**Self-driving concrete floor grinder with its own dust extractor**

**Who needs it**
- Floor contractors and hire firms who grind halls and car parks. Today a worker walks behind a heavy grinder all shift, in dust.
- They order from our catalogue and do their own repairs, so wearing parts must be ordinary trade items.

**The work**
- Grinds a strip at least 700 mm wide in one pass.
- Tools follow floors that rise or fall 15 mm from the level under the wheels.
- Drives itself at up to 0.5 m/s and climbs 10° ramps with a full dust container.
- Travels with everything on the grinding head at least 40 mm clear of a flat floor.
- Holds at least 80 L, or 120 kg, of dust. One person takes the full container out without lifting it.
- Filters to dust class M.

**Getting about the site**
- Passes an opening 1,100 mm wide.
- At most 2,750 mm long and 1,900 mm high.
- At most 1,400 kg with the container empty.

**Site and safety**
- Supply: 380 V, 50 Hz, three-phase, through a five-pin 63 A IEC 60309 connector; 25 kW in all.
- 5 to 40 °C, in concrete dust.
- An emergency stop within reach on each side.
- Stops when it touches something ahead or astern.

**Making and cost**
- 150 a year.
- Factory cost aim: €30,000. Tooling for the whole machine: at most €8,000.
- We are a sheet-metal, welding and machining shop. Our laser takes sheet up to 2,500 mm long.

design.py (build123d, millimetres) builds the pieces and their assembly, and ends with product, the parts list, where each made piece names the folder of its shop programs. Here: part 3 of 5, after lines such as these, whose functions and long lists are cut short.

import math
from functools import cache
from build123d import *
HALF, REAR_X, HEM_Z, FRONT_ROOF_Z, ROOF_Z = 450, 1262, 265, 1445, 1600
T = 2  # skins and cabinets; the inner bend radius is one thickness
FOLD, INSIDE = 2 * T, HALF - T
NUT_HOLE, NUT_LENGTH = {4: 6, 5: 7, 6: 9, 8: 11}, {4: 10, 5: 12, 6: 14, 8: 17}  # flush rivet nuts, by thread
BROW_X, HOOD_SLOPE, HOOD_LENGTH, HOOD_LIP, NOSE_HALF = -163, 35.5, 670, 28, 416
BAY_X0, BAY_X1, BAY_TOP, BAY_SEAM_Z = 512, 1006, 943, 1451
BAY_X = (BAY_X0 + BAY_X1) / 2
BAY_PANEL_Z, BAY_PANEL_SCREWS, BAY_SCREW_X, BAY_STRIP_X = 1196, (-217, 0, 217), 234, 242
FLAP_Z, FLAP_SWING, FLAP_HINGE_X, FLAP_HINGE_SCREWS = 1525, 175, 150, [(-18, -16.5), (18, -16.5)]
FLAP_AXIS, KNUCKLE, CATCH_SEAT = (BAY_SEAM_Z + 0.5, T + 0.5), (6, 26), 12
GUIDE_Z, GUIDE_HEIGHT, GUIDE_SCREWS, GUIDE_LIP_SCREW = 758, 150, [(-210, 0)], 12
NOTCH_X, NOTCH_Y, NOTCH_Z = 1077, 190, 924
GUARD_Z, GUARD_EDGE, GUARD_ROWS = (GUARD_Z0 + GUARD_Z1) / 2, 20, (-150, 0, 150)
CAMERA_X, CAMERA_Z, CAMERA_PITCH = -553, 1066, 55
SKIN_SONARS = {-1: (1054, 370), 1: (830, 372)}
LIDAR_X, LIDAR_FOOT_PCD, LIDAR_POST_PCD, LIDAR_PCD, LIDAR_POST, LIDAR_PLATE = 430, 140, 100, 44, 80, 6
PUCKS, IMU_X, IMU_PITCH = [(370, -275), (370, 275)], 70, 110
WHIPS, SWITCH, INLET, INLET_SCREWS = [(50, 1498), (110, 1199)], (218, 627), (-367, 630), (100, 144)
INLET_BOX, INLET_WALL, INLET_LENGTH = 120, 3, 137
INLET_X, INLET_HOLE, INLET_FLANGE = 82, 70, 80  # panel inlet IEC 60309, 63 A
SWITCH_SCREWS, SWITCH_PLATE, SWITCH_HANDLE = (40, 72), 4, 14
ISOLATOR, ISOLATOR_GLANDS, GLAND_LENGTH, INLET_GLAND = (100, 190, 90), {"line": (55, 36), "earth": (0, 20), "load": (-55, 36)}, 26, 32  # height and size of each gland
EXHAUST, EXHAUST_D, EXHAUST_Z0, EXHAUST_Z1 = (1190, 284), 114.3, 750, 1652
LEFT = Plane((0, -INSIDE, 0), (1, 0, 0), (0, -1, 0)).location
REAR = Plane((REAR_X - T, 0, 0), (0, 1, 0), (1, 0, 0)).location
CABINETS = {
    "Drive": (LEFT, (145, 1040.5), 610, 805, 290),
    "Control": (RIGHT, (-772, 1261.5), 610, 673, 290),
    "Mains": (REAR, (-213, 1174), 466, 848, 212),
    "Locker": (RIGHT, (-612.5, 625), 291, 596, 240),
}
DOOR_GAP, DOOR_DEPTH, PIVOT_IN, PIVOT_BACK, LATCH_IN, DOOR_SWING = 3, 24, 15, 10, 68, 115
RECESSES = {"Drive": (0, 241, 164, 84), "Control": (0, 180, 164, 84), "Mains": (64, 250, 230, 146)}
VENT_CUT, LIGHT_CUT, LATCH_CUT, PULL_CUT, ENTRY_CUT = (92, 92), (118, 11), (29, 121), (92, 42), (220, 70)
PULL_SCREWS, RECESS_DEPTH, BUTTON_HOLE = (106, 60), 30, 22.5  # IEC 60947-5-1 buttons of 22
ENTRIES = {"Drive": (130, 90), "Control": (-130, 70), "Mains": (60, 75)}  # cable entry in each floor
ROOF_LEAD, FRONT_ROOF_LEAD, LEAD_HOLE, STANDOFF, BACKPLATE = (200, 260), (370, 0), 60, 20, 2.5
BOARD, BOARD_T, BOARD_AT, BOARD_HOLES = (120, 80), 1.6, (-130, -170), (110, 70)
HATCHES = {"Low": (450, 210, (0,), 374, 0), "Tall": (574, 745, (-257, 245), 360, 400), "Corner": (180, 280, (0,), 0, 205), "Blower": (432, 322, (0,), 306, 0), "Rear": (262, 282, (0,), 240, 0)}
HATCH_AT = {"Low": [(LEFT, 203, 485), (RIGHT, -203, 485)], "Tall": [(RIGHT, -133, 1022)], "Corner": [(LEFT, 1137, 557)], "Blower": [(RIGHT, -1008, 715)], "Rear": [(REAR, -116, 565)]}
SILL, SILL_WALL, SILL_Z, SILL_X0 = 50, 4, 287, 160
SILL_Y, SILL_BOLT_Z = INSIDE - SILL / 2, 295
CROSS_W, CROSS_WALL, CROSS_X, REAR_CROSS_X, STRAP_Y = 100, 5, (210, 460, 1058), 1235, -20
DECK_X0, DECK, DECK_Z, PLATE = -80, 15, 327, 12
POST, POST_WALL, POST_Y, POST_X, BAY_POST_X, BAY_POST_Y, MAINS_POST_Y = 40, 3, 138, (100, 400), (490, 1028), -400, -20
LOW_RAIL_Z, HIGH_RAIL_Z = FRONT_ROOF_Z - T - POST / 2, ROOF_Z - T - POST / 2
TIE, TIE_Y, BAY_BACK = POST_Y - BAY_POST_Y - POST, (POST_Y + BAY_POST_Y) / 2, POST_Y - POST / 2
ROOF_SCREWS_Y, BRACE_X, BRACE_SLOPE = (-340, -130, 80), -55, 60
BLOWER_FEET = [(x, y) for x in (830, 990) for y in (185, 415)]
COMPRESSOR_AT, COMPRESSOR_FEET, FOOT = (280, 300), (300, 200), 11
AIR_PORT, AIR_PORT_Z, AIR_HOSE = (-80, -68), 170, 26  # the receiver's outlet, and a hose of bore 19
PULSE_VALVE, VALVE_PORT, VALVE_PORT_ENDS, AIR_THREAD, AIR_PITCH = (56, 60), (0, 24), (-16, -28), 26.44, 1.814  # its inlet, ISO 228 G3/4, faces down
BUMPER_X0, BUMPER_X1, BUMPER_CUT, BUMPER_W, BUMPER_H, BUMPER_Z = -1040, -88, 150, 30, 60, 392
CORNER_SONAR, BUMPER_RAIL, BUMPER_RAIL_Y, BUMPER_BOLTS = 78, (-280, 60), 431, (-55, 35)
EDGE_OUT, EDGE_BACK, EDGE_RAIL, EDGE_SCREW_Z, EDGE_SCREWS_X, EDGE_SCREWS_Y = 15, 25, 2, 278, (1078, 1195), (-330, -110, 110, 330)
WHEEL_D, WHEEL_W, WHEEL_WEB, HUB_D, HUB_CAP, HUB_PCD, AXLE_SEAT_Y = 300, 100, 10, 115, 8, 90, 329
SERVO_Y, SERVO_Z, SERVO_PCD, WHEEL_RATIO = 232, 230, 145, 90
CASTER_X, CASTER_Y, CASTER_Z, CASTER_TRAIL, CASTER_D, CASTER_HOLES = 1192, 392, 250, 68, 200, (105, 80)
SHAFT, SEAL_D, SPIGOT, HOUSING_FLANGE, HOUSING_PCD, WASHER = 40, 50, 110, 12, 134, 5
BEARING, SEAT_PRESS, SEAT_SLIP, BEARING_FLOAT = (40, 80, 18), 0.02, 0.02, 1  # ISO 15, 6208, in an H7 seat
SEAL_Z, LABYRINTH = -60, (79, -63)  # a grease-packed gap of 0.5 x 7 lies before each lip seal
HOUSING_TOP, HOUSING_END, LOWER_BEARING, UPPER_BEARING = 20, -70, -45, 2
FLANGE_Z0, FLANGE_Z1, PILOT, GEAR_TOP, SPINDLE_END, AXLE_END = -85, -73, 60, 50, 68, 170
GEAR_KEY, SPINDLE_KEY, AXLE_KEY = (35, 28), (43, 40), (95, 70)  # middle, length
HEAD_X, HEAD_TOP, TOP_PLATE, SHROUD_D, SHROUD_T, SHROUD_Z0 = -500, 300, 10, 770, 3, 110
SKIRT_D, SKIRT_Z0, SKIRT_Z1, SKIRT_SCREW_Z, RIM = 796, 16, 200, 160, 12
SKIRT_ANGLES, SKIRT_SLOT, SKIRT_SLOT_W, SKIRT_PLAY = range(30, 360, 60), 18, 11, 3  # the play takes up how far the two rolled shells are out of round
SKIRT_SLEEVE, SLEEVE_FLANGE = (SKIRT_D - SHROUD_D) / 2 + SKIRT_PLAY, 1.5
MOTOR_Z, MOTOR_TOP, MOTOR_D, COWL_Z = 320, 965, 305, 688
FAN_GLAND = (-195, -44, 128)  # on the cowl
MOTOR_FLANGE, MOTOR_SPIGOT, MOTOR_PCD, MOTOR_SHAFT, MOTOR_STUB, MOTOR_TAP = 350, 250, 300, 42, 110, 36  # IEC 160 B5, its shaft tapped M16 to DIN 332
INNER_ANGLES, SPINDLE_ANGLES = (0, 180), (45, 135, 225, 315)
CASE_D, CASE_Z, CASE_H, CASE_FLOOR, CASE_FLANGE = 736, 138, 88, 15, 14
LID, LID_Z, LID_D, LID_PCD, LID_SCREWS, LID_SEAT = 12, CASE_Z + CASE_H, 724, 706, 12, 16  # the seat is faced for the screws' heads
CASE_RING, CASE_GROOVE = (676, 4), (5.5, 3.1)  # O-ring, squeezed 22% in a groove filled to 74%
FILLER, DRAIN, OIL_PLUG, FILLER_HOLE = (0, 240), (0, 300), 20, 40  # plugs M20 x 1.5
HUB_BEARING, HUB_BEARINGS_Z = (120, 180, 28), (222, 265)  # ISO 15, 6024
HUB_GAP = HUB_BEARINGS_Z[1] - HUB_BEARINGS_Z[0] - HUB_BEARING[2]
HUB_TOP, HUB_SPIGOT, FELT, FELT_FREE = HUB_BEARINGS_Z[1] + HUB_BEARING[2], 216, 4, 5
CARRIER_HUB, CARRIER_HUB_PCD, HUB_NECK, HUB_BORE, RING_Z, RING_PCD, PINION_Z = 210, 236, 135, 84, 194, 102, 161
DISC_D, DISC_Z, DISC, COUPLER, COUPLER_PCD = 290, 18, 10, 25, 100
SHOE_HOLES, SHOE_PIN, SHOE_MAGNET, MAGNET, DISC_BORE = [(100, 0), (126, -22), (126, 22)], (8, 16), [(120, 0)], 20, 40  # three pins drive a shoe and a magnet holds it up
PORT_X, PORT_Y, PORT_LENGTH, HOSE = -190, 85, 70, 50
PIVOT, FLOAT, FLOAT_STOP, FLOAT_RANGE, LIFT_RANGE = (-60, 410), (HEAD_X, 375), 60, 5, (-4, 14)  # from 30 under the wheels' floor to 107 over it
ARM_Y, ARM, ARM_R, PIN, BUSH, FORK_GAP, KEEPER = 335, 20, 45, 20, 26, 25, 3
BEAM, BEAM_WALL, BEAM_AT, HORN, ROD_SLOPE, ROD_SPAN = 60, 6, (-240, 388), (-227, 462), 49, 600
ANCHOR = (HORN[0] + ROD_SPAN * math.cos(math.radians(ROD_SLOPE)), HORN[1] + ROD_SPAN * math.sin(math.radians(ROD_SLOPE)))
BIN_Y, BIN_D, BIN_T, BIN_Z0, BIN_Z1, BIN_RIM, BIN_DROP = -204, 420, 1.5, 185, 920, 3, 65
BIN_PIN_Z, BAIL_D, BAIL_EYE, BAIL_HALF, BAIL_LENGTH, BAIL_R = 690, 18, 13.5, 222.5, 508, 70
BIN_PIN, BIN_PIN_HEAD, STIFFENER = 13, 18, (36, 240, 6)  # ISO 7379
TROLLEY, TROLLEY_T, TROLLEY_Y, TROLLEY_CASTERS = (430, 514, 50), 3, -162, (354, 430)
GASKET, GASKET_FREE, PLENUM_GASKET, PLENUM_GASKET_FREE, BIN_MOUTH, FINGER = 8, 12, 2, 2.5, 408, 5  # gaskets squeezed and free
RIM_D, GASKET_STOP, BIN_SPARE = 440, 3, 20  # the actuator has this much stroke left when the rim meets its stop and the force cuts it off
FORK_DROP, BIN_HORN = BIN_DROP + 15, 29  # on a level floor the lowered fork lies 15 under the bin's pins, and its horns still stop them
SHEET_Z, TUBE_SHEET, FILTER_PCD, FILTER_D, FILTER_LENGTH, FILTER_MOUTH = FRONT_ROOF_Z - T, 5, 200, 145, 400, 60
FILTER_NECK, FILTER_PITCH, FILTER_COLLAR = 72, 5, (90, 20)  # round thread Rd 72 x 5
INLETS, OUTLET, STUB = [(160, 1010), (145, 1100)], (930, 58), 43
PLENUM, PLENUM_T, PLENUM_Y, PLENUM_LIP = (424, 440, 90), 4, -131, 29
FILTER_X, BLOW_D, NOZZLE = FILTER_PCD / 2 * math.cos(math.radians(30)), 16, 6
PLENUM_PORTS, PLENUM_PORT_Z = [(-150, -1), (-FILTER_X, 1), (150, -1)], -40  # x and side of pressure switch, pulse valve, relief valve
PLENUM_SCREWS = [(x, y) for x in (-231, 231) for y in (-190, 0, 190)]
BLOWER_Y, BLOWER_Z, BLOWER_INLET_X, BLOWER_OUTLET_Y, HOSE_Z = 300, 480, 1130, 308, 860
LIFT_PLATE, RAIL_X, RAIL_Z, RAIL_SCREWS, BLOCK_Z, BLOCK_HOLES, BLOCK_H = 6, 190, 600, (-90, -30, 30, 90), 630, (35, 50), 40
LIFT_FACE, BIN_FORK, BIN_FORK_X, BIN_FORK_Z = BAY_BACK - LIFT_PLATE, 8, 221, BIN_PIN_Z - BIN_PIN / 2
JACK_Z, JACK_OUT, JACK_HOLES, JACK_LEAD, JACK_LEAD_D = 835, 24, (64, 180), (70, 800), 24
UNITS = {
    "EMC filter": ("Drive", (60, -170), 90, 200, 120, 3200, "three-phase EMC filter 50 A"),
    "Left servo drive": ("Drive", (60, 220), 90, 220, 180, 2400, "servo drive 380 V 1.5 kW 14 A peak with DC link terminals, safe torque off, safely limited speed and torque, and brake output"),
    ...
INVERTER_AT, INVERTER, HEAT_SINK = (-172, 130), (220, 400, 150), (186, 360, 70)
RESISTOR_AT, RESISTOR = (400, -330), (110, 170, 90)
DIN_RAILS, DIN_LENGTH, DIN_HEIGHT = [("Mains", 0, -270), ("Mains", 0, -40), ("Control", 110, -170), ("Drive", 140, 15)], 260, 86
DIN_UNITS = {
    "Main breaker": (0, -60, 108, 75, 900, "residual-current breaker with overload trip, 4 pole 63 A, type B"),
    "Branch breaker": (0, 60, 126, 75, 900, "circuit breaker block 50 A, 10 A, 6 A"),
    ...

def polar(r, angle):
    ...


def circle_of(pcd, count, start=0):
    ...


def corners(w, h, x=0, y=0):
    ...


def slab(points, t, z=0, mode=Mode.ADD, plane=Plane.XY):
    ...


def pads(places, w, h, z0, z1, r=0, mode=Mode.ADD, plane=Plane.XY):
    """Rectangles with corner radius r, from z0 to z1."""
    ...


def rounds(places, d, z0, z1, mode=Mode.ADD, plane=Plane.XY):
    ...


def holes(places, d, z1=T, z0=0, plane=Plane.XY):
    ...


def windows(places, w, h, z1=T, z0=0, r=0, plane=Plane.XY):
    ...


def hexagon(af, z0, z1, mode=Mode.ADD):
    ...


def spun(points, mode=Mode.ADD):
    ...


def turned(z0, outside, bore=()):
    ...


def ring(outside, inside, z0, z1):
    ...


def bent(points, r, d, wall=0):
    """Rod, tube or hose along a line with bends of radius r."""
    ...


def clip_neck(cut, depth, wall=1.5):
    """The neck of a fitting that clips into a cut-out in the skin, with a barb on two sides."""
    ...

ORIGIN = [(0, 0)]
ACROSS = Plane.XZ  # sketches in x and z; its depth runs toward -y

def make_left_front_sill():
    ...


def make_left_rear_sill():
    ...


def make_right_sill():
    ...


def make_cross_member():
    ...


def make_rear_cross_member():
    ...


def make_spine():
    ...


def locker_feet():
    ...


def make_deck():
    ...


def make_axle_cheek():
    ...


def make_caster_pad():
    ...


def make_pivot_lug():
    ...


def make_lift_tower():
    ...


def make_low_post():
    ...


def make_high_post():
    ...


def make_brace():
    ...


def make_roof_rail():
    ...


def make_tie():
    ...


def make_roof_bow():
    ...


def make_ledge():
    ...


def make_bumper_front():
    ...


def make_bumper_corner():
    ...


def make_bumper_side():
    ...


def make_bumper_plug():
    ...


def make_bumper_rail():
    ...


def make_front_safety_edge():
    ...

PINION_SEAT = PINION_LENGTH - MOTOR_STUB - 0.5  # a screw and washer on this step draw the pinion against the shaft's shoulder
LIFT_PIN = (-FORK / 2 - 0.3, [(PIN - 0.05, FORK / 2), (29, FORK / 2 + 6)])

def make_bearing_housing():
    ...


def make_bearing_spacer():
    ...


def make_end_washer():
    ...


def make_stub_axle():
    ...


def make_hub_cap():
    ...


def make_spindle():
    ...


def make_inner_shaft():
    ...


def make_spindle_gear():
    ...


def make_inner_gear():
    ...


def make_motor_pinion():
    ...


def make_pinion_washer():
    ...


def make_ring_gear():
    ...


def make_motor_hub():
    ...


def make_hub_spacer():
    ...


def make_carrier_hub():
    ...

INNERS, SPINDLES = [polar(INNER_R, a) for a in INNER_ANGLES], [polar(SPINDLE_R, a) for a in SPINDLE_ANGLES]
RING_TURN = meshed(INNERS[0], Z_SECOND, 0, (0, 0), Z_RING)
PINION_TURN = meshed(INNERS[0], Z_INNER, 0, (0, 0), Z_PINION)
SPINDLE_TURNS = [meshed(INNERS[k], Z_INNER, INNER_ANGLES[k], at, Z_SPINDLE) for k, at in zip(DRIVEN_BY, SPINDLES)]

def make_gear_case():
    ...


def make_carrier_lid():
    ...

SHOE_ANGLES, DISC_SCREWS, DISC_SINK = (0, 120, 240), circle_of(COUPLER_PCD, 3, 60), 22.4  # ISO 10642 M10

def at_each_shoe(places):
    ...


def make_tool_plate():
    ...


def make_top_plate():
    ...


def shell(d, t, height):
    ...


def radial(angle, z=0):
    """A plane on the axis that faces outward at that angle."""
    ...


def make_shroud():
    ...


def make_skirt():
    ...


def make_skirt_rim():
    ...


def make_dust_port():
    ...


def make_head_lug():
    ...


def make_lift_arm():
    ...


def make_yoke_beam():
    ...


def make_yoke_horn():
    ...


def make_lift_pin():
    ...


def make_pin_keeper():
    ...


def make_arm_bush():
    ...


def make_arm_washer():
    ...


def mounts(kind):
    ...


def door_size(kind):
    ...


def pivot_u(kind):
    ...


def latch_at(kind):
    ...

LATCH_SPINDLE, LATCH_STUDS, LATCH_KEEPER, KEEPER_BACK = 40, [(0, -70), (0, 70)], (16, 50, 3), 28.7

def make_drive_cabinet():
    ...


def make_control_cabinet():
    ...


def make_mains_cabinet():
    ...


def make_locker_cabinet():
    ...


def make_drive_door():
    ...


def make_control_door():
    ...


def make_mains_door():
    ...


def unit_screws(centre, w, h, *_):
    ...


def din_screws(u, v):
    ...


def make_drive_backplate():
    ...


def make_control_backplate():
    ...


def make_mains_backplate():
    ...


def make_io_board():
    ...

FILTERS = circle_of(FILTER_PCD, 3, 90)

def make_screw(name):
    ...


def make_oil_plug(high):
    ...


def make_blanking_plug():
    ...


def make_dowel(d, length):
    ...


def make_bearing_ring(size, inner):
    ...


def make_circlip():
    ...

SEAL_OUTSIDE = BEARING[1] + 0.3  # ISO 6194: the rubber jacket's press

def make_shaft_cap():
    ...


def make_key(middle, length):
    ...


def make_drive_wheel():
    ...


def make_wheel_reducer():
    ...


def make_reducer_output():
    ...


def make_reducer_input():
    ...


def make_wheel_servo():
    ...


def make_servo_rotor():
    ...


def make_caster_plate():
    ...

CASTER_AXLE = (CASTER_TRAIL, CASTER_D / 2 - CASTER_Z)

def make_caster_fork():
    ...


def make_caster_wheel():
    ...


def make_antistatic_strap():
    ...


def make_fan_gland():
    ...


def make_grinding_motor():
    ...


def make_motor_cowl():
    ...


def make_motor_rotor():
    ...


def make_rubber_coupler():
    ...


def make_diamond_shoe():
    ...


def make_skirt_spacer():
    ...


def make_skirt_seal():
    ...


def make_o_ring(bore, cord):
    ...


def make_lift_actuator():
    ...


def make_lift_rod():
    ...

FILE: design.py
def make_main_switch():
    with BuildPart() as part:
        pads(ORIGIN, 56, 90, T, T + SWITCH_PLATE, 4)
        rounds(ORIGIN, 40, T, T + SWITCH_PLATE + 2)
        pads(ORIGIN, 12, 56, T, T + SWITCH_HANDLE, 4)
        pads(ORIGIN, 6, 6, -7, T)
        holes(corners(*SWITCH_SCREWS), 4.5, T + SWITCH_PLATE)
    return part.part


def make_isolator():
    w, h, depth = ISOLATOR
    with BuildPart() as part:  # a closed box, wired through its lid before it is screwed to the skin
        pads(ORIGIN, w, h, -depth, 0, 8)
        holes(corners(w - 20, h - 20), 9, 6 - depth, -depth)  # the lid's screws
        for v, size in ISOLATOR_GLANDS.values():
            rounds([(v, -depth / 2)], size, -w / 2 - GLAND_LENGTH, -w / 2, plane=Plane.YZ)
        windows(ORIGIN, 6.1, 6.1, 0, -8)
        holes(corners(*SWITCH_SCREWS), 4, 0, -9)
    return part.part


def make_inlet_gland():
    r = INLET_GLAND / 2
    with BuildPart() as part:  # it shuts the inlet box and grips the supply cable
        spun([(0, 0), (r, 0), (r, -INLET_WALL - 0.1), (r + 0.8, -INLET_WALL - 0.1), (r - 0.5, -10), (0, -10)])
        hexagon(36, 0, 8)
        rounds(ORIGIN, 34, 8, GLAND_LENGTH)
        holes(ORIGIN, INLET_GLAND - 3, 0, -10)
        windows(ORIGIN, 4, 2 * INLET_GLAND, 0, -10)
        windows(ORIGIN, 2 * INLET_GLAND, 4, 0, -10)
        holes(ORIGIN, 21.5, GLAND_LENGTH)
    return part.part


def make_hinge_leaf(moving):
    """The knuckle lies along x, on the origin; the leaf lies behind the sheet."""
    way, behind, (d, length) = (1 if moving else -1), -FLAP_AXIS[1], KNUCKLE
    spans = [(-6, 6)] if moving else [(-length / 2, -6), (6, length / 2)]
    with BuildPart() as part:
        pads([(0, way * 14)], 50, 20, behind - 4, behind, 2)
        for x0, x1 in spans:
            rounds(ORIGIN, d, x0, x1, plane=Plane.YZ)
            slab([(0, 0), (0, behind - 4), (way * 5, behind - 4), (way * 5, behind), (way * d / 2, behind), (way * d / 2, 0)], x1 - x0, x0, plane=Plane.YZ)
        rounds(ORIGIN, d / 2, -6, 6, Mode.SUBTRACT if moving else Mode.ADD, Plane.YZ)
        holes([] if moving else FLAP_HINGE_SCREWS, 4, behind, behind - 4)
    return part.part


def make_hatch_catch():
    high = INSIDE + BAY_POST_Y - POST / 2
    with BuildPart() as part:
        turned(0, [(25, high)], [(5.5, CATCH_SEAT), (10, high)])
    return part.part


def make_pull():
    with BuildPart() as part:
        pads(ORIGIN, 122, 76, T, T + 2, 5)
        pads(ORIGIN, PULL_CUT[0] - 1, PULL_CUT[1] - 1, -15, T, 4)
        windows(ORIGIN, PULL_CUT[0] - 5, PULL_CUT[1] - 5, T + 2, -13, 3)
        holes(corners(*PULL_SCREWS), 4.5, T + 2)
    return part.part


def make_button(head, high):
    with BuildPart() as part:
        turned(-40, [(22, 0), (29, 7), (head - 6, high - 8), (head, high)])
    return part.part


def make_selector():
    with BuildPart() as part:
        turned(-40, [(22, 0), (29, 10)])
        pads(ORIGIN, 30, 7, 10, 24, 2)
    return part.part


def make_door_latch():
    with BuildPart() as part:
        pads(ORIGIN, LATCH_CUT[0] - 1, LATCH_CUT[1] - 1, -18, 8, 10)
        pads(ORIGIN, 36, 156, -4, 0, 6)
        holes(LATCH_STUDS, 4.5, 0, -4)
        holes([(0, LATCH_SPINDLE)], 12.1, 8, -18)
    return part.part


def make_latch_cam():
    face = -KEEPER_BACK - 0.1
    with BuildPart() as part:
        turned(-KEEPER_BACK - 4, [(20, -18.1), (12, 9)])
        pads([(0, -40)], 18, 100, 8.1, 14, 8)
        pads([(5 - LATCH_IN / 2, 0)], LATCH_IN + 10, 18, -KEEPER_BACK - 4, face, 4)
        for s in (-1, 1):  # ramps draw the door onto its seal
            slab([(4 * s, face), (9 * s, face), (9 * s, face - 2)], LATCH_IN - 12, -LATCH_IN, Mode.SUBTRACT, Plane.YZ)
    return part.part


def make_door_seal(kind):
    w, h = (s - 2 * T for s in CABINETS[kind][2:4])
    with BuildPart() as part:
        pads(ORIGIN, w, h, -3.4, 0)
        windows(ORIGIN, w - 16, h - 16, 0, -3.4)
        windows([(w / 2, 0)], 6 * PIVOT_IN, h, 0, -3.4)  # the door's heel swings in here
        lip = DOOR_GAP + 1.2  # the door's flange squeezes it all round
        pads([(s * (w - lip) / 2, 0) for s in (-1, 1)], lip, h, -3.4, 3)
        pads([(0, s * (h - lip) / 2) for s in (-1, 1)], w, lip, -3.4, 3)
    return part.part


def make_cable_entry():
    with BuildPart() as part:
        clip_neck(ENTRY_CUT, 10)
        pads(ORIGIN, ENTRY_CUT[0] + 12, ENTRY_CUT[1] + 12, T, T + 4, 4)
        windows(ORIGIN, ENTRY_CUT[0] - 8, ENTRY_CUT[1] - 8, T + 4, r=4)
    return part.part


def make_grommet(hole, t):
    with BuildPart() as part:
        turned(-2, [(hole + 8, 0), (hole, t), (hole + 8, t + 2)], [(hole - 4, t + 2)])
    return part.part


def unit_case(w, h, depth):
    pads(ORIGIN, w, h + 36, 0, 3, 3)
    pads(ORIGIN, w, h, 3, depth, 3)
    windows([(0, 15 - h / 2)], w - 16, 30, depth, depth - 18)  # terminals
    pads([(0, h / 4)], w / 2, h / 5, depth, depth + 4, 2)
    holes(unit_screws((0, 0), w, h), 5.5, 3)


def cooling_ducts(w, h, z0, z1):
    windows([(x, 0) for x in range(12 - w // 2, w // 2 - 10, 16)], 8, h, z1, z0)


def make_unit(w, h, depth):
    with BuildPart() as part:
        unit_case(w, h, depth)
        cooling_ducts(w, h, 8, depth / 3)
    return part.part


def make_inverter():
    w, h, depth = HEAT_SINK
    with BuildPart() as part:
        unit_case(*INVERTER)
        pads(ORIGIN, w, h, -depth, 0)
        cooling_ducts(w, h, -depth, -8)
    return part.part


def make_din_rail():
    half = [(13.5, 0), (13.5, 6.5), (17.5, 6.5), (17.5, 7.5), (12.5, 7.5), (12.5, 1)]
    with BuildPart() as part:
        slab(half + [(-y, z) for y, z in half[::-1]], DIN_LENGTH + 10, -DIN_LENGTH / 2 - 5, plane=Plane.YZ)
        holes(din_screws(0, 0), 4.5)
    return part.part


def make_din_unit(name):
    w, depth = DIN_UNITS[name][2:4]
    half = [(17.6, 7.5), (17.6, 6.4), (16.9, 6.4), (17.6, 3), (19, 3), (19, 18), (21, 18), (21, 3), (DIN_HEIGHT / 2, 3), (DIN_HEIGHT / 2, depth - 22), (22.5, depth - 22), (22.5, depth)]
    with BuildPart() as part:
        slab(half + [(-y, z) for y, z in half[::-1]], w, -w / 2, plane=Plane.YZ)
    return part.part


def make_sonar():
    with BuildPart() as part:
        pads(ORIGIN, 50, 58, 0, 3, 3)
        rounds(ORIGIN, 21, -20, 0)
        holes(ORIGIN, 16, 3, 2)
        holes([(-18, 0), (18, 0)], 4.5, 3)
    return part.part


def make_camera(side):
    with BuildPart() as part:
        pads(ORIGIN, 24, CAMERA_PITCH + 20, 0, 8, 4)
        pads([(0, -48)], 20, 22, 0, 90, 4)
        rounds([(-54, 90)], 46, min(side * 120, -side * 10), max(side * 120, -side * 10), plane=Plane.YZ)
        holes([(0, s * CAMERA_PITCH / 2) for s in (-1, 1)], 5, 8)
    return part.part


def make_inertial_unit():
    with BuildPart() as part:
        pads(ORIGIN, 90, 150, 0, 35, 6)
        holes([(0, s * IMU_PITCH / 2) for s in (-1, 1)], 5, 10)
    return part.part


def make_lidar():
    with BuildPart() as part:
        turned(0, [(86, 36)])
        rounds(ORIGIN, 16, 40, 68, plane=radial(35, 16))  # the capped service socket
        holes(circle_of(LIDAR_PCD, 3), 4, 10)
    return part.part


def make_lidar_window():
    with BuildPart() as part:
        spun([(0, 36), (39, 36), (36, 72, 4), (0, 72)])
    return part.part


def make_lidar_post():
    with BuildPart() as part:
        hexagon(7, 0, LIDAR_POST)
        rounds(ORIGIN, 4, -6, 0)
        holes(ORIGIN, 4, LIDAR_POST, LIDAR_POST - 10)
    return part.part


def make_roof_antenna():
    with BuildPart() as part:
        spun([(0, -14), (6, -14), (6, 0), (25, 0), (24, 14, 6), (0, 14)])
    return part.part


def make_rear_antenna():
    with BuildPart() as part:
        turned(-14, [(12, 0), (20, 34)])
        rounds([(0, 22)], 18, -14, 70, plane=Plane.YZ)
        rounds([(0, 22)], 12, 70, 96, plane=Plane.YZ)
    return part.part


def make_power_inlet():
    with BuildPart() as part:
        pads(ORIGIN, INLET_FLANGE + 20, INLET_FLANGE + 20, 0, 5, 6)
        turned(-70, [(INLET_HOLE - 2, 0), (76, 40), (94, 52), (86, 78)])
        holes(ORIGIN, 70, 78, 35)
        rounds(circle_of(36, 5), 8, 35, 70)
        holes(corners(INLET_FLANGE, INLET_FLANGE), 5.5, 5)
    return part.part


def round_the_tail(side, back, *corner):
    """The line that lies so far off both flanks and off the back."""
    x0 = BAY_X1 + 9
    return [(x0, -HALF - side), (REAR_X + back, -HALF - side, *corner), (REAR_X + back, HALF + side, *corner), (x0, HALF + side)]


def make_rear_safety_edge():
    with BuildPart() as part:
        slab(round_the_tail(EDGE_OUT, EDGE_BACK, 4) + round_the_tail(EDGE_RAIL, EDGE_RAIL)[::-1], 16, -22)
    return part.part


def make_rear_edge_rail():
    with BuildPart() as part:
        slab(round_the_tail(EDGE_RAIL, EDGE_RAIL, EDGE_RAIL) + round_the_tail(0, 0)[::-1], 29, -22)
        holes([(x, 0) for x in EDGE_SCREWS_X], 4.5, 2 * HALF, -2 * HALF, ACROSS)
        holes([(y, 0) for y in EDGE_SCREWS_Y], 4.5, REAR_X + EDGE_RAIL, REAR_X, Plane.YZ)
    return part.part


def make_filter_cartridge():
    seat = -FILTER_COLLAR[1]
    top, bottom = seat - 2, seat - FILTER_LENGTH
    with BuildPart() as part:
        slab([polar(FILTER_D / 2 - 1 - 22 * (k % 2), k * 360 / 96) for k in range(96)], top - bottom, bottom)
        for z in (bottom, top - 6):
            rounds(ORIGIN, FILTER_D, z, z + 6)
        rounds(ORIGIN, FILTER_COLLAR[0], top, seat)
        rounds(ORIGIN, FILTER_NECK, seat, -2)  # it screws into its collar from the empty bay, and its mouth stays clear for the jet
        holes(ORIGIN, FILTER_MOUTH, 0, top - 6)
        holes(ORIGIN, FILTER_D - 49, top - 6, bottom + 6)
    return part.part


def make_plenum_fitting(d, length):
    with BuildPart() as part:
        turned(-14, [(22, 0), (d, length - 18), (d - 16, length)])
        holes(ORIGIN, BLOW_D, 10, -14)
    return part.part


def make_pulse_valve():
    with BuildPart() as part:
        add(make_plenum_fitting(*PULSE_VALVE))
        holes([VALVE_PORT], AIR_THREAD, *VALVE_PORT_ENDS, Plane.YZ)
    return part.part

def make_blower():
    high, up = BLOWER_Z - DECK_Z, EXHAUST_Z0 - DECK_Z
    axis, riser = [(BLOWER_Y, high)], [(EXHAUST[0], BLOWER_OUTLET_Y)]
    with BuildPart() as part:
        pads([(910, BLOWER_Y)], 200, 260, 0, FOOT, 10)
        pads([(910, BLOWER_Y)], 140, 120, FOOT, 90)
        rounds(axis, 190, 800, 1025, plane=Plane.YZ)
        rounds(axis, 264, 1025, 1162, plane=Plane.YZ)
        pads([(930, BLOWER_Y)], 100, 100, 230, 290, 6)
        rounds([(BLOWER_OUTLET_Y, high)], 60, 1162, EXHAUST[0], plane=Plane.YZ)  # the outlet's elbow rises beside the isolator
        rounds(riser, 64, high - 36, up)
        rounds([EXHAUST], 118, up - 18, up)
        rounds([EXHAUST], EXHAUST_D - 2 * T - 0.4, up, up + 45)
        holes([EXHAUST], 90, up + 45, up - 14)
        holes(riser, 56, up - 4, high - 30)
        holes([(BLOWER_OUTLET_Y, high)], 52, EXHAUST[0], BLOWER_INLET_X, Plane.YZ)
        rounds([(BLOWER_INLET_X, high)], HOSE, -190, -122, plane=ACROSS)
        holes([(BLOWER_INLET_X, high)], HOSE - 6, -122, -220, ACROSS)
        holes(axis, 230, 1154, 1040, Plane.YZ)
        holes([(EXHAUST[0], up + 25)], 6, -EXHAUST[1], -HALF, ACROSS)
        holes(BLOWER_FEET, 9, FOOT)
    return part.part


def make_suction_hose():
    (x, y), x1 = OUTLET, BLOWER_INLET_X
    with BuildPart() as part:
        bent([(x, y, SHEET_Z - 10), (x, y, HOSE_Z), (x1, y, HOSE_Z), (x1, y, BLOWER_Z), (x1, 158, BLOWER_Z)], 60, HOSE + 8, 4)
    return part.part


def make_hose_clip():
    with BuildPart() as part:
        ring(HOSE + 9.4, HOSE + 8, -6, 6)
        rounds([(HOSE / 2 + 9.2, 0)], 10, -12, 12, plane=ACROSS)
    return part.part


def make_compressor():
    with BuildPart() as part:
        pads(ORIGIN, COMPRESSOR_FEET[0] + 30, COMPRESSOR_FEET[1] + 30, 0, FOOT, 10)
        with Locations((0, 0, 86)):
            tank = Cylinder(80, 270, rotation=(0, 90, 0), mode=Mode.PRIVATE)
        add(tank.solid().fillet(30, tank.edges().filter_by(GeomType.CIRCLE)))
        rounds([(0, 214)], 104, -110, 110, plane=Plane.YZ)
        pads([(-70, 0), (70, 0)], 70, 80, 230, 305, 10)
        rounds([AIR_PORT], AIR_HOSE + 4, 110, AIR_PORT_Z)
        holes(corners(*COMPRESSOR_FEET), 9, FOOT)
    return part.part


def make_guide_rail():
    with BuildPart() as part:
        pads(ORIGIN, 23, 230, 0, 22)
        windows([(-11.5, 0), (11.5, 0)], 6, 230, 16, 10)
        holes([(0, v) for v in RAIL_SCREWS], 6.6, 22)
        holes([(0, v) for v in RAIL_SCREWS], 11, 22, 14)
    return part.part


def make_guide_block():
    with BuildPart() as part:
        pads(ORIGIN, 48, 104, 5.5, BLOCK_H)
        windows(ORIGIN, 23.1, 104, 22.05)
        pads([(-11, 0), (11, 0)], 4.9, 104, 10.05, 15.95)
        holes(corners(*BLOCK_HOLES), 6, BLOCK_H, BLOCK_H - 10)
    return part.part


def make_bin_actuator():
    with BuildPart() as part:
        pads(ORIGIN, JACK_HOLES[0] + 18, JACK_HOLES[1] + 20, 0, 6, 4)
        pads(ORIGIN, 44, 230, 0, 46, 4)
        holes([(0, JACK_OUT)], 16.1, 115, 100, ACROSS)
        holes([(0, JACK_OUT)], 30.1, 105, 85 - FORK_DROP - BIN_SPARE, ACROSS)
        holes(corners(*JACK_HOLES), 6.6, 6)
    return part.part


def make_bin_actuator_rod():
    piston = JACK_Z - 105 + FORK_DROP - BIN_FORK_Z
    with BuildPart() as part:
        turned(0, [(16, piston), (30, piston + 20)])
        holes(ORIGIN, 8, 16)
    return part.part


def make_bin_pin():
    with BuildPart() as part:
        turned(-16, [(10, 0), (BIN_PIN, 20), (BIN_PIN_HEAD, 29)])
        hexagon(6, 25, 29, Mode.SUBTRACT)
    return part.part


BIN_WHEEL_D = 56
BIN_AXLE = (12, BIN_DROP + BIN_WHEEL_D / 2 - BIN_Z0 + TROLLEY_T)


def make_bin_caster():
    y, z = BIN_AXLE
    with BuildPart() as part:
        turned(-56, [(44, -46), (24, 0)])
        for s in (-1, 1):
            slab([(-16, -52), (y - 8, z - 9, 4), (y + 10, z - 9, 4), (16, -52)], 3, s * 14 - 1.5, plane=Plane.YZ)
        rounds([BIN_AXLE], 8, -18, 18, plane=Plane.YZ)
        holes(ORIGIN, 8, 0, -16)
    return part.part


def make_bin_caster_wheel():
    half = [(4.05, 12), (9, 12), (10, 8), (17, 8), (18, 12), (BIN_WHEEL_D / 2, 12, 5)]
    with BuildPart() as part:
        spun(half + [(r, -z, *rest) for r, z, *rest in half[::-1]])
    return part.part


# Places

PLACES, STANDARD, RIVET_NUTS = {}, {}, {d: [] for d in NUT_HOLE}
FLIP, TURN, STAND = Rot(180, 0, 0), Rot(0, 0, 90), Rot(0, -90, 0)
SIDES = (-1, 1)


def placed(name, piece, *places):
    PLACES[name] = places
    return [place * piece for place in places]


def screws(name, size, places, nut=None):
    """nut: how far under the head a rivet nut's face lies."""
    STANDARD[name] = {"bought": size, **({"finish": "zinc steel"} if size.startswith("ISO7380") else {})}
    if nut:
        RIVET_NUTS[int(size.split("M")[1].split("x")[0])] += [(name, place * Pos(0, 0, -nut)) for place in places]
    return placed(name, make_screw(size), *places)


def facing(at, z, x=None):
    return Plane(origin=at, x_dir=x, z_dir=z).location


def spots(frames, points, z, turn=Location()):
    return [frame * Pos(u, v, z) * turn for frame in ([frames] if isinstance(frames, Location) else frames) for u, v in points]


def upright(xz, y, t):
    """A plate of thickness t in a plane along the robot, centred on y."""
    return Pos(xz[0], y + t / 2, xz[1]) * Rot(90, 0, 0)


def fork(xz, ys):
    return [upright(xz, y + s * (FORK_GAP + PLATE) / 2, PLATE) for y in ys for s in SIDES]


def hatches(kind, z=0):
    return [face * Pos(u, v, z) for face, u, v in HATCH_AT[kind]]


HEAD, BIN = Pos(HEAD_X, 0, 0), Pos(BAY_X, BIN_Y, 0)
AXLES = [facing((0, s * AXLE_SEAT_Y, WHEEL_D / 2), (0, -s, 0), (s, 0, 0)) for s in SIDES]
SERVOS = [Pos(0, s * SERVO_Y, SERVO_Z) for s in SIDES]
CASTERS = [Pos(CASTER_X, s * CASTER_Y, CASTER_Z) for s in SIDES]
HOUSINGS = AXLES + spots(HEAD, SPINDLES + INNERS, CASE_Z)
SPINDLE_AT = [place * Rot(0, 0, turn) for place, turn in zip(HOUSINGS[2:6], SPINDLE_TURNS)]
INNER_AT = [place * Rot(0, 0, turn) for place, turn in zip(HOUSINGS[6:], INNER_ANGLES)]
DISCS = spots(SPINDLE_AT, ORIGIN, -CASE_Z)
ROTOR, RING = HEAD * Rot(0, 0, PINION_TURN), HEAD * Pos(0, 0, RING_Z) * Rot(0, 0, RING_TURN)
PINS = [facing((x, s * ARM_Y, z), (0, s, 0)) for x, z in (PIVOT, FLOAT, (FLOAT[0] + FLOAT_STOP, FLOAT[1])) for s in SIDES] + [facing((x, 0, z), (0, 1, 0)) for x, z in (HORN, ANCHOR)]
ACTUATOR = facing((ANCHOR[0], 0, ANCHOR[1]), (HORN[0] - ANCHOR[0], 0, HORN[1] - ANCHOR[1]), (HORN[1] - ANCHOR[1], 0, ANCHOR[0] - HORN[0]))
DOORS = {kind: face * Pos(*centre) for kind, (face, centre, *_) in CABINETS.items()}
BACKS = {kind: DOORS[kind] * Pos(0, 0, -CABINETS[kind][4]) for kind in CABINETS}
PLATES = {kind: BACKS[kind] * Pos(0, 0, STANDOFF + BACKPLATE) for kind in ENTRIES}
ENTRY_AT = {kind: BACKS[kind] * facing((u, T - CABINETS[kind][3] / 2, w), (0, -1, 0), (1, 0, 0)) for kind, (u, w) in ENTRIES.items()}
PANELS = {kind: DOORS[kind] * Pos(*RECESSES[kind][:2], -RECESS_DEPTH) for kind in RECESSES}
SIDE_PANELS = [PANELS["Drive"], PANELS["Control"]]
HINGES = [DOORS[kind] * facing((pivot_u(kind), s * door_size(kind)[1] / 2, -PIVOT_BACK), (0, s, 0), (1, 0, 0)) for kind in CABINETS for s in SIDES]
LATCHES = [DOORS[kind] * Pos(*latch_at(kind)) for kind in CABINETS]
UNIT_AT = {name: PLATES[kind] * Pos(*centre) for name, (kind, centre, *_) in UNITS.items()}
DIN_AT = [PLATES[kind] * Pos(u, v) for kind, u, v in DIN_RAILS]
UNIT_AT |= {name: DIN_AT[rail] * Pos(u, 0) for name, (rail, u, *_) in DIN_UNITS.items()}
UNIT_AT |= {"Inverter": BACKS["Drive"] * Pos(*INVERTER_AT, T)}
RIGHT_SKIN = facing((0, HALF, 0), (0, -1, 0), (1, 0, 0))
HOOD = Pos(BROW_X, 0, FRONT_ROOF_Z) * Rot(0, -HOOD_SLOPE, 0) * Pos(0, 0, -T)
FILTER_HATCH, FLAP_HINGES = LEFT * Pos(BAY_X, FLAP_Z), [LEFT * Pos(BAY_X + s * FLAP_HINGE_X, *FLAP_AXIS) for s in SIDES]
CATCH = facing((BAY_X, BAY_POST_Y - POST / 2, HIGH_RAIL_Z), (0, -1, 0))
BAY_STRIPS = [LEFT * Pos(BAY_X + s * BAY_STRIP_X, BAY_PANEL_Z, -T) * Rot(0, 0, 90 + 90 * s) for s in SIDES]
GUARD_BRACKETS = [REAR * Pos(NOTCH_Y, GUARD_Z, -T), facing((NOTCH_X, HALF - FOLD, GUARD_Z), (0, 1, 0), (1, 0, 0))]
STAY = Pos(EXHAUST[0], EXHAUST[1] - EXHAUST_D / 2, ROOF_Z)
PULLS = [place * Pos(0, v) for kind in HATCHES for place in hatches(kind) for v in HATCHES[kind][2]] + [FILTER_HATCH]
WALLS = [facing((x, 0, 0), (1, 0, 0), (0, 1, 0)) for x in (BAY_X0 - T, BAY_X1)]
GUIDES = [facing((x, -HALF, GUIDE_Z), (s, 0, 0), (0, -1, 0)) for x, s in ((BAY_X0, 1), (BAY_X1, -1))]
CORNER_IN = BUMPER_CUT / 2 + BUMPER_W / 2 / math.sqrt(2)
BUMPER_CORNERS = [Pos(BUMPER_X0 + CORNER_IN, s * (HALF - CORNER_IN), BUMPER_Z) * Rot(0, 0, -90 - 45 * s) * Rot(0, 90 + 90 * s, 0) for s in SIDES]
SONARS = [facing((BUMPER_X0, 0, BUMPER_Z), (-1, 0, 0), (0, 1, 0)), *[bar * facing((CORNER_SONAR, -BUMPER_W / 2, 0), (0, -1, 0), (1, 0, 0)) for bar in BUMPER_CORNERS],
          *[facing((x, s * HALF, z), (0, s, 0), (1, 0, 0)) for s, (x, z) in SKIN_SONARS.items()]]
CAMERAS = [facing((CAMERA_X, s * INSIDE, CAMERA_Z), (0, -s, 0), (s, 0, 0)) for s in SIDES]
INLET_AT = facing((REAR_X + INLET_WALL + INLET_X, INLET[0] + INLET_BOX / 2, INLET[1]), (0, 1, 0), (1, 0, 0))
LIDAR, ROOF, FLOOR = Pos(LIDAR_X, 0, ROOF_Z), Pos(0, 0, ROOF_Z), Pos(0, 0, DECK_Z)
BIN_LIFT = facing((BAY_X, LIFT_FACE, 0), (0, -1, 0), (1, 0, 0))
SHEET, TROLLEY_AT = Pos(BAY_X, PLENUM_Y, SHEET_Z), Pos(BAY_X, TROLLEY_Y, BIN_Z0 - TROLLEY_T)
PLENUM_AT = SHEET * Pos(0, 0, TUBE_SHEET + PLENUM_GASKET + PLENUM[2] - PLENUM_T)
FITTINGS = [PLENUM_AT * facing((x, side * PLENUM[1] / 2, PLENUM_PORT_Z), (0, side, 0)) for x, side in PLENUM_PORTS]
CARTRIDGES = spots(BIN, FILTERS, SHEET_Z)
BLOW_AT = BIN * Pos(0, 0, FITTINGS[1].position.Z)
BIN_PINS = [BIN * radial(angle, BIN_PIN_Z).offset(BIN_D / 2).location for angle in (0, 180)]
LIVE = ("Drive", "Mains")  # the cabinets that hold 380 V
# A stud and a lug for each end of each earth lead: the piece that carries it, and where the lead goes
EARTHS = {("Deck-1", "Drive"): FLOOR * Pos(300, -330) * TURN, ("Deck-1", "supply"): FLOOR * Pos(1145, -190) * TURN,
          ("Rear skin-1", "supply"): REAR * facing((-300, 700, 0), (0, 0, -1), (0, -1, 0)),
          ("Inlet box-1", "supply"): INLET_AT * Pos(10, -20, INLET_WALL - INLET_BOX) * TURN * TURN,
          **{(f"{kind} cabinet-1", to): DOORS[kind] * facing((pivot_u(kind) - 40, T - CABINETS[kind][3] / 2, -back), (0, 1, 0), (-1, 0, 0)) for kind in LIVE for to, back in (("supply", 78), ("door", 52))},
          **{(f"{kind} door-1", "supply"): DOORS[kind] * facing((pivot_u(kind) - 40, 25 - door_size(kind)[1] / 2, 0), (0, 0, -1), (-1, 0, 0)) for kind in LIVE}}

if __name__ == "__main__":
    assembly = Compound(children=[
        *placed("Deck", make_deck(), Pos(0, 0, DECK_Z - DECK)),  # Deck
        *placed("Left front sill", make_left_front_sill(), Pos(SILL_X0, -SILL_Y, SILL_Z)),  # Left front sill
        *placed("Left rear sill", make_left_rear_sill(), Pos(BAY_X1 + T, -SILL_Y, SILL_Z)),  # Left rear sill
        *placed("Right sill", make_right_sill(), Pos(SILL_X0, SILL_Y, SILL_Z)),  # Right sill
        *placed("Cross member", make_cross_member(), *[Pos(x, 0, SILL_Z) * TURN for x in CROSS_X]),  # Cross member
        *placed("Rear cross member", make_rear_cross_member(), Pos(REAR_CROSS_X, 0, SILL_Z) * TURN),  # Rear cross member
        *placed("Spine", make_spine(), Pos(BAY_X, BAY_BACK + SILL / 2, SILL_Z)),  # Spine
        *placed("Axle cheek", make_axle_cheek(), *[upright((0, WHEEL_D / 2), s * (AXLE_SEAT_Y - PLATE / 2), PLATE) for s in SIDES]),  # Axle cheek
        *placed("Caster pad", make_caster_pad(), CASTERS[0], CASTERS[1] * Pos(0, 0, PLATE) * FLIP),  # Caster pad
        *placed("Pivot lug", make_pivot_lug(), *fork(PIVOT, (-ARM_Y, ARM_Y))),  # Pivot lug
        *placed("Lift tower", make_lift_tower(), *fork(ANCHOR, (0,))),  # Lift tower
        *placed("Low post", make_low_post(), *spots(FLOOR, [(x, s * POST_Y) for x in POST_X for s in SIDES], 0, STAND), Pos(BAY_POST_X[1], MAINS_POST_Y, DECK_Z) * TURN * STAND),  # Low post
        *placed("High post", make_high_post(), *[Pos(x, y, DECK_Z) * turn * STAND for x in BAY_POST_X for y, turn in ((BAY_POST_Y, TURN), (POST_Y, TURN * TURN))]),  # High post
        *placed("Brace", make_brace(), *[Pos(BRACE_X, s * POST_Y, DECK_Z) * Rot(90, 0, BRACE_SLOPE) for s in SIDES]),  # Brace
        *placed("Roof rail", make_roof_rail(), *[Pos(BROW_X + 8, s * POST_Y, LOW_RAIL_Z) for s in SIDES]),  # Roof rail
        *placed("Tie", make_tie(), *[Pos(x, TIE_Y, LOW_RAIL_Z) * TURN for x in BAY_POST_X], *[Pos(BAY_X, y, HIGH_RAIL_Z) for y in (BAY_POST_Y, POST_Y)]),  # Tie
        *placed("Roof bow", make_roof_bow(), *[Pos(x, TIE_Y, HIGH_RAIL_Z) * TURN for x in BAY_POST_X]),  # Roof bow
        *placed("Ledge", make_ledge(), *spots(SHEET, PLENUM_SCREWS[1::3], -PLATE)),  # Ledge
        *placed("Bumper rail", make_bumper_rail(), *[Pos(0, s * BUMPER_RAIL_Y, (DECK_Z + BUMPER_Z - BUMPER_H / 2) / 2) for s in SIDES]),  # Bumper rail
        *placed("Bumper side", make_bumper_side(), Pos(BUMPER_X1, BUMPER_W / 2 - HALF, BUMPER_Z), Pos(BUMPER_X1, HALF - BUMPER_W / 2, BUMPER_Z) * FLIP),  # Bumper side
        *placed("Bumper corner", make_bumper_corner(), *BUMPER_CORNERS),  # Bumper corner
        *placed("Bumper plug", make_bumper_plug(), *PLACES["Bumper side"]),  # Bumper plug
        *placed("Bumper front", make_bumper_front(), Pos(BUMPER_X0 + BUMPER_W / 2, 0, BUMPER_Z) * Rot(0, 0, -90)),  # Bumper front
        *placed("Front safety edge", make_front_safety_edge(), Pos(0, 0, BUMPER_Z - BUMPER_H / 2)),  # Front safety edge
        *screws("Bumper bolt", "ISO4762 M10x50", spots(FLOOR, [(x, s * BUMPER_RAIL_Y) for x in BUMPER_BOLTS for s in SIDES], BUMPER_Z - BUMPER_H / 2 - DECK_Z)),  # Bumper bolt
        *placed("Bearing housing", make_bearing_housing(), *HOUSINGS),  # Bearing housing
        *placed("Bearing outer ring", make_bearing_ring(BEARING, False), *[place * Pos(0, 0, z) for place in HOUSINGS for z in (LOWER_BEARING, UPPER_BEARING)]),  # Bearing outer ring
        *placed("Bearing inner ring", make_bearing_ring(BEARING, True), *PLACES["Bearing outer ring"]),  # Bearing inner ring
        *placed("Bearing spacer", make_bearing_spacer(), *HOUSINGS),  # Bearing spacer
        *placed("Bearing circlip", make_circlip(), *spots(HOUSINGS, ORIGIN, LOWER_BEARING)),  # Bearing circlip
        *placed("Lip seal", shell(SEAL_OUTSIDE, (SEAL_OUTSIDE - SEAL_D) / 2, 8), *spots(HOUSINGS[:6], ORIGIN, SEAL_Z)),  # Lip seal
        *placed("Shaft cap", make_shaft_cap(), *spots(HOUSINGS[6:], ORIGIN, HOUSING_END)),  # Shaft cap
        *placed("Stub axle", make_stub_axle(), *AXLES),  # Stub axle
        *placed("Axle key", make_key(*AXLE_KEY), *AXLES),  # Axle key
        *placed("Wheel reducer", make_wheel_reducer(), *AXLES),  # Wheel reducer
        *placed("Reducer output", make_reducer_output(), *AXLES),  # Reducer output
        *placed("Reducer input", make_reducer_input(), *SERVOS),  # Reducer input
        *screws("Reducer screw", "ISO4762 M10x40", spots(AXLES, circle_of(HOUSING_PCD, 4, 45), -HOUSING_FLANGE, FLIP)),  # Reducer screw
        *placed("Wheel servo", make_wheel_servo(), *SERVOS),  # Wheel servo
        *placed("Servo rotor", make_servo_rotor(), *SERVOS),  # Servo rotor
        *screws("Servo screw", "ISO4762 M8x25", spots(SERVOS, circle_of(SERVO_PCD, 4, 45), 13)),  # Servo screw
        *placed("Drive wheel", make_drive_wheel(), *AXLES),  # Drive wheel
        *placed("Hub cap", make_hub_cap(), *spots(AXLES, ORIGIN, FLANGE_Z0 - WHEEL_WEB - HUB_CAP)),  # Hub cap
        *screws("Wheel screw", "ISO4762 M10x30", spots(AXLES, circle_of(HUB_PCD, 6), FLANGE_Z0 - WHEEL_WEB - HUB_CAP, FLIP)),  # Wheel screw
        *placed("End washer", make_end_washer(), *spots(AXLES, ORIGIN, AXLE_END), *spots(SPINDLE_AT, ORIGIN, SPINDLE_END), *spots(INNER_AT, ORIGIN, LOWER_BEARING, FLIP)),  # End washer
        *screws("End screw, thread lock", "ISO4762 M10x25", spots(PLACES["End washer"], ORIGIN, WASHER)),  # End screw, thread lock
        *placed("Caster plate", make_caster_plate(), *CASTERS),  # Caster plate
        *placed("Caster fork", make_caster_fork(), *CASTERS),  # Caster fork
        *placed("Caster wheel", make_caster_wheel(), *[place * upright(CASTER_AXLE, 0, 0) for place in CASTERS]),  # Caster wheel
        *screws("Caster screw", "ISO4017 M10x20", spots(CASTERS, corners(*CASTER_HOLES), -9, FLIP)),  # Caster screw
        *placed("Antistatic strap", make_antistatic_strap(), Pos(REAR_CROSS_X, STRAP_Y, SILL_Z - SILL / 2)),  # Antistatic strap
        *screws("Strap screw", "ISO7380 M8x20", [Pos(REAR_CROSS_X, STRAP_Y, SILL_Z - SILL / 2 - 3) * FLIP], nut=3),  # Strap screw
        *placed("Lift arm", make_lift_arm(), *[upright(PIVOT, s * ARM_Y, ARM) for s in SIDES]),  # Lift arm
        *placed("Yoke beam", make_yoke_beam(), Pos(BEAM_AT[0], 0, BEAM_AT[1]) * TURN),  # Yoke beam
        *placed("Yoke horn", make_yoke_horn(), *fork(HORN, (0,))),  # Yoke horn
        *placed("Arm bush", make_arm_bush(), *spots(PINS[:4], ORIGIN, -ARM / 2)),  # Arm bush
        *placed("Arm washer", make_arm_washer(), *spots(PINS[:4:2], ORIGIN, ARM / 2), *spots(PINS[:4:2], ORIGIN, -ARM / 2, FLIP)),  # Arm washer
        *placed("Lift pin", make_lift_pin(), *PINS),  # Lift pin
        *placed("Pin keeper", make_pin_keeper(), *spots(PINS, ORIGIN, LIFT_PIN[0], FLIP)),  # Pin keeper
        *screws("Keeper screw, thread lock", "ISO4762 M8x16", spots(PINS, ORIGIN, LIFT_PIN[0] - KEEPER, FLIP)),  # Keeper screw, thread lock
        *placed("Lift actuator", make_lift_actuator(), ACTUATOR),  # Lift actuator
        *placed("Lift rod", make_lift_rod(), ACTUATOR),  # Lift rod
        *placed("Top plate", make_top_plate(), HEAD * Pos(0, 0, HEAD_TOP - TOP_PLATE)),  # Top plate
        *placed("Blanking plug", make_blanking_plug(), HEAD * Pos(*FILLER, HEAD_TOP - TOP_PLATE)),  # Blanking plug
        *placed("Shroud", make_shroud(), HEAD * Pos(0, 0, SHROUD_Z0)),  # Shroud
        *placed("Head lug", make_head_lug(), *fork(FLOAT, (-ARM_Y, ARM_Y))),  # Head lug
        *placed("Dust port", make_dust_port(), *[Pos(PORT_X, s * PORT_Y, HEAD_TOP) * Rot(90, 0, 45) for s in SIDES]),  # Dust port
        *placed("Skirt", make_skirt(), HEAD * Pos(0, 0, SKIRT_Z0)),  # Skirt
        *placed("Skirt rim", make_skirt_rim(), HEAD * Pos(0, 0, SKIRT_Z0)),  # Skirt rim
        *placed("Skirt brush", shell(SKIRT_D + 2 * RIM - 4, 9, SKIRT_Z0 - 1), HEAD * Pos(0, 0, 1)),  # Skirt brush
        *placed("Skirt seal", make_skirt_seal(), HEAD * Pos(0, 0, SKIRT_SCREW_Z)),  # Skirt seal
        *placed("Skirt spacer", make_skirt_spacer(), *[HEAD * radial(angle, SKIRT_SCREW_Z).offset(SHROUD_D / 2).location for angle in SKIRT_ANGLES]),  # Skirt spacer
        *screws("Skirt screw", "ISO7380 M6x30", spots(PLACES["Skirt spacer"], ORIGIN, SKIRT_SLEEVE + SLEEVE_FLANGE), nut=SKIRT_SLEEVE + SLEEVE_FLANGE),  # Skirt screw
        *placed("Motor hub", make_motor_hub(), HEAD * Pos(0, 0, MOTOR_Z)),  # Motor hub
        *screws("Hub screw", "ISO4762 M10x25", spots(HEAD, circle_of(MOTOR_PCD, 6), HEAD_TOP - TOP_PLATE, FLIP)),  # Hub screw
        *placed("Grinding motor", make_grinding_motor(), HEAD * Pos(0, 0, MOTOR_Z)),  # Grinding motor
        *placed("Motor cowl", make_motor_cowl(), HEAD * Pos(0, 0, COWL_Z)),  # Motor cowl
        *placed("Fan gland", make_fan_gland(), HEAD * Pos(0, 0, COWL_Z) * facing(FAN_GLAND, (0, -1, 0))),  # Fan gland
        *placed("Motor rotor", make_motor_rotor(), ROTOR * Pos(0, 0, MOTOR_Z)),  # Motor rotor
        *screws("Motor bolt", "ISO4017 M16x35", spots(HEAD, circle_of(MOTOR_PCD, 4, 45), MOTOR_Z + 17)),  # Motor bolt
        *placed("Motor pinion", make_motor_pinion(), ROTOR * Pos(0, 0, PINION_Z)),  # Motor pinion
        *placed("Pinion washer", make_pinion_washer(), ROTOR * Pos(0, 0, PINION_Z + PINION_SEAT) * FLIP),  # Pinion washer
        *screws("Pinion screw, thread lock", "ISO4762 M16x35", spots(PLACES["Pinion washer"], ORIGIN, WASHER)),  # Pinion screw, thread lock
        *placed("Ring gear", make_ring_gear(), RING),  # Ring gear
        *screws("Ring screw", "ISO4762 M8x35", spots(RING, circle_of(RING_PCD, 8), 10, FLIP)),  # Ring screw
        *placed("Hub bearing outer ring", make_bearing_ring(HUB_BEARING, False), *[HEAD * Pos(0, 0, z) for z in HUB_BEARINGS_Z]),  # Hub bearing outer ring
        *placed("Hub bearing inner ring", make_bearing_ring(HUB_BEARING, True), *PLACES["Hub bearing outer ring"]),  # Hub bearing inner ring
        *placed("Hub spacer", make_hub_spacer(), HEAD * Pos(0, 0, HUB_BEARINGS_Z[1] - HUB_GAP)),  # Hub spacer
        *placed("Carrier hub", make_carrier_hub(), HEAD * Pos(0, 0, LID_Z)),  # Carrier hub
        *placed("Hub felt", shell(CARRIER_HUB - 4, 11, FELT_FREE), HEAD * Pos(0, 0, HUB_TOP + FELT - FELT_FREE)),  # Hub felt
        *screws("Carrier hub screw", "ISO4762 M8x25", spots(HEAD, circle_of(CARRIER_HUB_PCD, 8), LID_Z + LID + 12)),  # Carrier hub screw
        *placed("Carrier lid", make_carrier_lid(), HEAD * Pos(0, 0, LID_Z)),  # Carrier lid
        *screws("Lid screw", "ISO4762 M8x25", spots(HEAD, circle_of(LID_PCD, LID_SCREWS), LID_Z - CASE_FLANGE, FLIP)),  # Lid screw
        *placed("Case seal", make_o_ring(*CASE_RING), HEAD * Pos(0, 0, LID_Z - CASE_GROOVE[1] / 2)),  # Case seal
        *placed("Filler plug", make_oil_plug(22), HEAD * Pos(*FILLER, LID_Z + LID)),  # Filler plug
        *placed("Drain plug", make_oil_plug(11), HEAD * Pos(*DRAIN, CASE_Z) * FLIP),  # Drain plug
        *placed("Gear case", make_gear_case(), HEAD * Pos(0, 0, CASE_Z)),  # Gear case
        *screws("Housing screw", "ISO4762 M10x30", spots(HOUSINGS[2:], circle_of(HOUSING_PCD, 4, 45), -HOUSING_FLANGE, FLIP)),  # Housing screw
        *placed("Inner shaft", make_inner_shaft(), *INNER_AT),  # Inner shaft
        *placed("Inner gear", make_inner_gear(), *INNER_AT),  # Inner gear
        *placed("Spindle", make_spindle(), *SPINDLE_AT),  # Spindle
        *placed("Spindle gear", make_spindle_gear(), *SPINDLE_AT),  # Spindle gear
        *placed("Spindle key", make_key(*SPINDLE_KEY), *SPINDLE_AT),  # Spindle key
        *placed("Gear key", make_key(*GEAR_KEY), *INNER_AT),  # Gear key
        *placed("Rubber coupler", make_rubber_coupler(), *spots(DISCS, ORIGIN, DISC_Z + DISC)),  # Rubber coupler
        *screws("Coupler screw", "ISO4762 M10x35", spots(DISCS, circle_of(COUPLER_PCD, 3), DISC_Z + DISC, FLIP)),  # Coupler screw
        *placed("Tool plate", make_tool_plate(), *spots(DISCS, ORIGIN, DISC_Z)),  # Tool plate
        *screws("Tool plate screw", "ISO10642 M10x25", spots(DISCS, DISC_SCREWS, DISC_Z, FLIP)),  # Tool plate screw
        *placed("Diamond shoe", make_diamond_shoe(), *[disc * Rot(0, 0, angle) for disc in DISCS for angle in SHOE_ANGLES]),  # Diamond shoe
        *placed("Shoe pin", make_dowel(*SHOE_PIN), *spots(DISCS, at_each_shoe(SHOE_HOLES), DISC_Z + DISC, FLIP)),  # Shoe pin
        *placed("Shoe magnet", make_dowel(MAGNET - 0.1, DISC), *spots(DISCS, at_each_shoe(SHOE_MAGNET), DISC_Z + DISC, FLIP)),  # Shoe magnet
        *placed("Drive cabinet", make_drive_cabinet(), BACKS["Drive"]),  # Drive cabinet
        *placed("Control cabinet", make_control_cabinet(), BACKS["Control"]),  # Control cabinet
        *placed("Mains cabinet", make_mains_cabinet(), BACKS["Mains"]),  # Mains cabinet
        *placed("Locker cabinet", make_locker_cabinet(), BACKS["Locker"]),  # Locker cabinet
        *placed("Cabinet standoff", shell(8.7, 1.35, STANDOFF), *[place for kind in PLATES for place in spots(BACKS[kind], mounts(kind), 0)]),  # Cabinet standoff
        *screws("Cabinet screw", "ISO4762 M6x12", spots(PLACES["Cabinet standoff"], ORIGIN, -POST_WALL, FLIP)),  # Cabinet screw
        *screws("Locker screw", "ISO4762 M5x25", spots(FLOOR, locker_feet(), -DECK, FLIP), nut=DECK),  # Locker screw
        *placed("Cable entry", make_cable_entry(), *ENTRY_AT.values()),  # Cable entry
        *placed("Drive backplate", make_drive_backplate(), BACKS["Drive"] * Pos(0, 0, STANDOFF)),  # Drive backplate
        *placed("Control backplate", make_control_backplate(), BACKS["Control"] * Pos(0, 0, STANDOFF)),  # Control backplate
        *placed("Mains backplate", make_mains_backplate(), BACKS["Mains"] * Pos(0, 0, STANDOFF)),  # Mains backplate
        *placed("Grommet", make_grommet(LEAD_HOLE, BACKPLATE), *[BACKS["Control"] * Pos(*ROOF_LEAD, z) for z in (0, STANDOFF)], Pos(*FRONT_ROOF_LEAD, FRONT_ROOF_Z - T)),  # Grommet

        *screws("Backplate screw", "ISO7380 M6x10", spots(PLACES["Cabinet standoff"], ORIGIN, STANDOFF + BACKPLATE)),  # Backplate screw
        *placed("Inverter", make_inverter(), UNIT_AT["Inverter"]),  # Inverter
        *screws("Inverter screw", "ISO7380 M5x16", spots(BACKS["Drive"], unit_screws(INVERTER_AT, *INVERTER), T + 3), nut=3),  # Inverter screw
        *placed("EMC filter", make_unit(*UNITS["EMC filter"][2:5]), UNIT_AT["EMC filter"]),  # EMC filter
        *placed("Left servo drive", make_unit(*UNITS["Left servo drive"][2:5]), UNIT_AT["Left servo drive"]),  # Left servo drive
        *placed("Right servo drive", make_unit(*UNITS["Right servo drive"][2:5]), UNIT_AT["Right servo drive"]),  # Right servo drive
        *placed("Braking resistor", make_unit(*RESISTOR), FLOOR * Pos(*RESISTOR_AT) * TURN * TURN),  # Braking resistor
        *screws("Resistor screw", "ISO7380 M5x16", spots(FLOOR, unit_screws(RESISTOR_AT, *RESISTOR), 3)),  # Resistor screw
        *placed("Navigation computer", make_unit(*UNITS["Navigation computer"][2:5]), UNIT_AT["Navigation computer"]),  # Navigation computer
        *placed("Router", make_unit(*UNITS["Router"][2:5]), UNIT_AT["Router"]),  # Router
        *placed("Power supply", make_unit(*UNITS["Power supply"][2:5]), UNIT_AT["Power supply"]),  # Power supply
        *placed("Main breaker", make_din_unit("Main breaker"), UNIT_AT["Main breaker"]),  # Main breaker
        *placed("Branch breaker", make_din_unit("Branch breaker"), UNIT_AT["Branch breaker"]),  # Branch breaker
        *placed("Safety contactor", make_din_unit("Safety contactor"), UNIT_AT["Safety contactor"]),  # Safety contactor
        *placed("Blower starter", make_din_unit("Blower starter"), UNIT_AT["Blower starter"]),  # Blower starter
        *placed("Phase monitor", make_din_unit("Phase monitor"), UNIT_AT["Phase monitor"]),  # Phase monitor
        *placed("Earth terminal block", make_din_unit("Earth terminal block"), UNIT_AT["Earth terminal block"]),  # Earth terminal block
        *placed("Safety relay", make_din_unit("Safety relay"), UNIT_AT["Safety relay"]),  # Safety relay
        *placed("Terminal block", make_din_unit("Terminal block"), UNIT_AT["Terminal block"]),  # Terminal block
        *placed("Lift contactor", make_din_unit("Lift contactor"), UNIT_AT["Lift contactor"]),  # Lift contactor
        *placed("Servo breaker", make_din_unit("Servo breaker"), UNIT_AT["Servo breaker"]),  # Servo breaker
        *placed("Fan breaker", make_din_unit("Fan breaker"), UNIT_AT["Fan breaker"]),  # Fan breaker
        *placed("Drive terminal block", make_din_unit("Drive terminal block"), UNIT_AT["Drive terminal block"]),  # Drive terminal block
        *screws("Unit screw", "ISO7380 M5x16", [place for unit in UNITS.values() for place in spots(PLATES[unit[0]], unit_screws(*unit[1:]), 3)], nut=3),  # Unit screw
        *placed("DIN rail", make_din_rail(), *DIN_AT),  # DIN rail
        *screws("DIN rail screw", "ISO7380 M4x12", spots(DIN_AT, din_screws(0, 0), 1), nut=1),  # DIN rail screw
        *placed("Board standoff", shell(4.2, 0.6, 10), *spots(PLATES["Control"], corners(*BOARD_HOLES, *BOARD_AT), -BACKPLATE)),  # Board standoff
        *placed("IO board", make_io_board(), PLATES["Control"] * Pos(*BOARD_AT, 10 - BACKPLATE)),  # IO board
        *screws("Board screw", "ISO4762 M3x6", spots(PLACES["Board standoff"], ORIGIN, 10 + BOARD_T)),  # Board screw
        *placed("Drive door", make_drive_door(), DOORS["Drive"]),  # Drive door
        *placed("Control door", make_control_door(), DOORS["Control"]),  # Control door
        *placed("Mains door", make_mains_door(), DOORS["Mains"]),  # Mains door
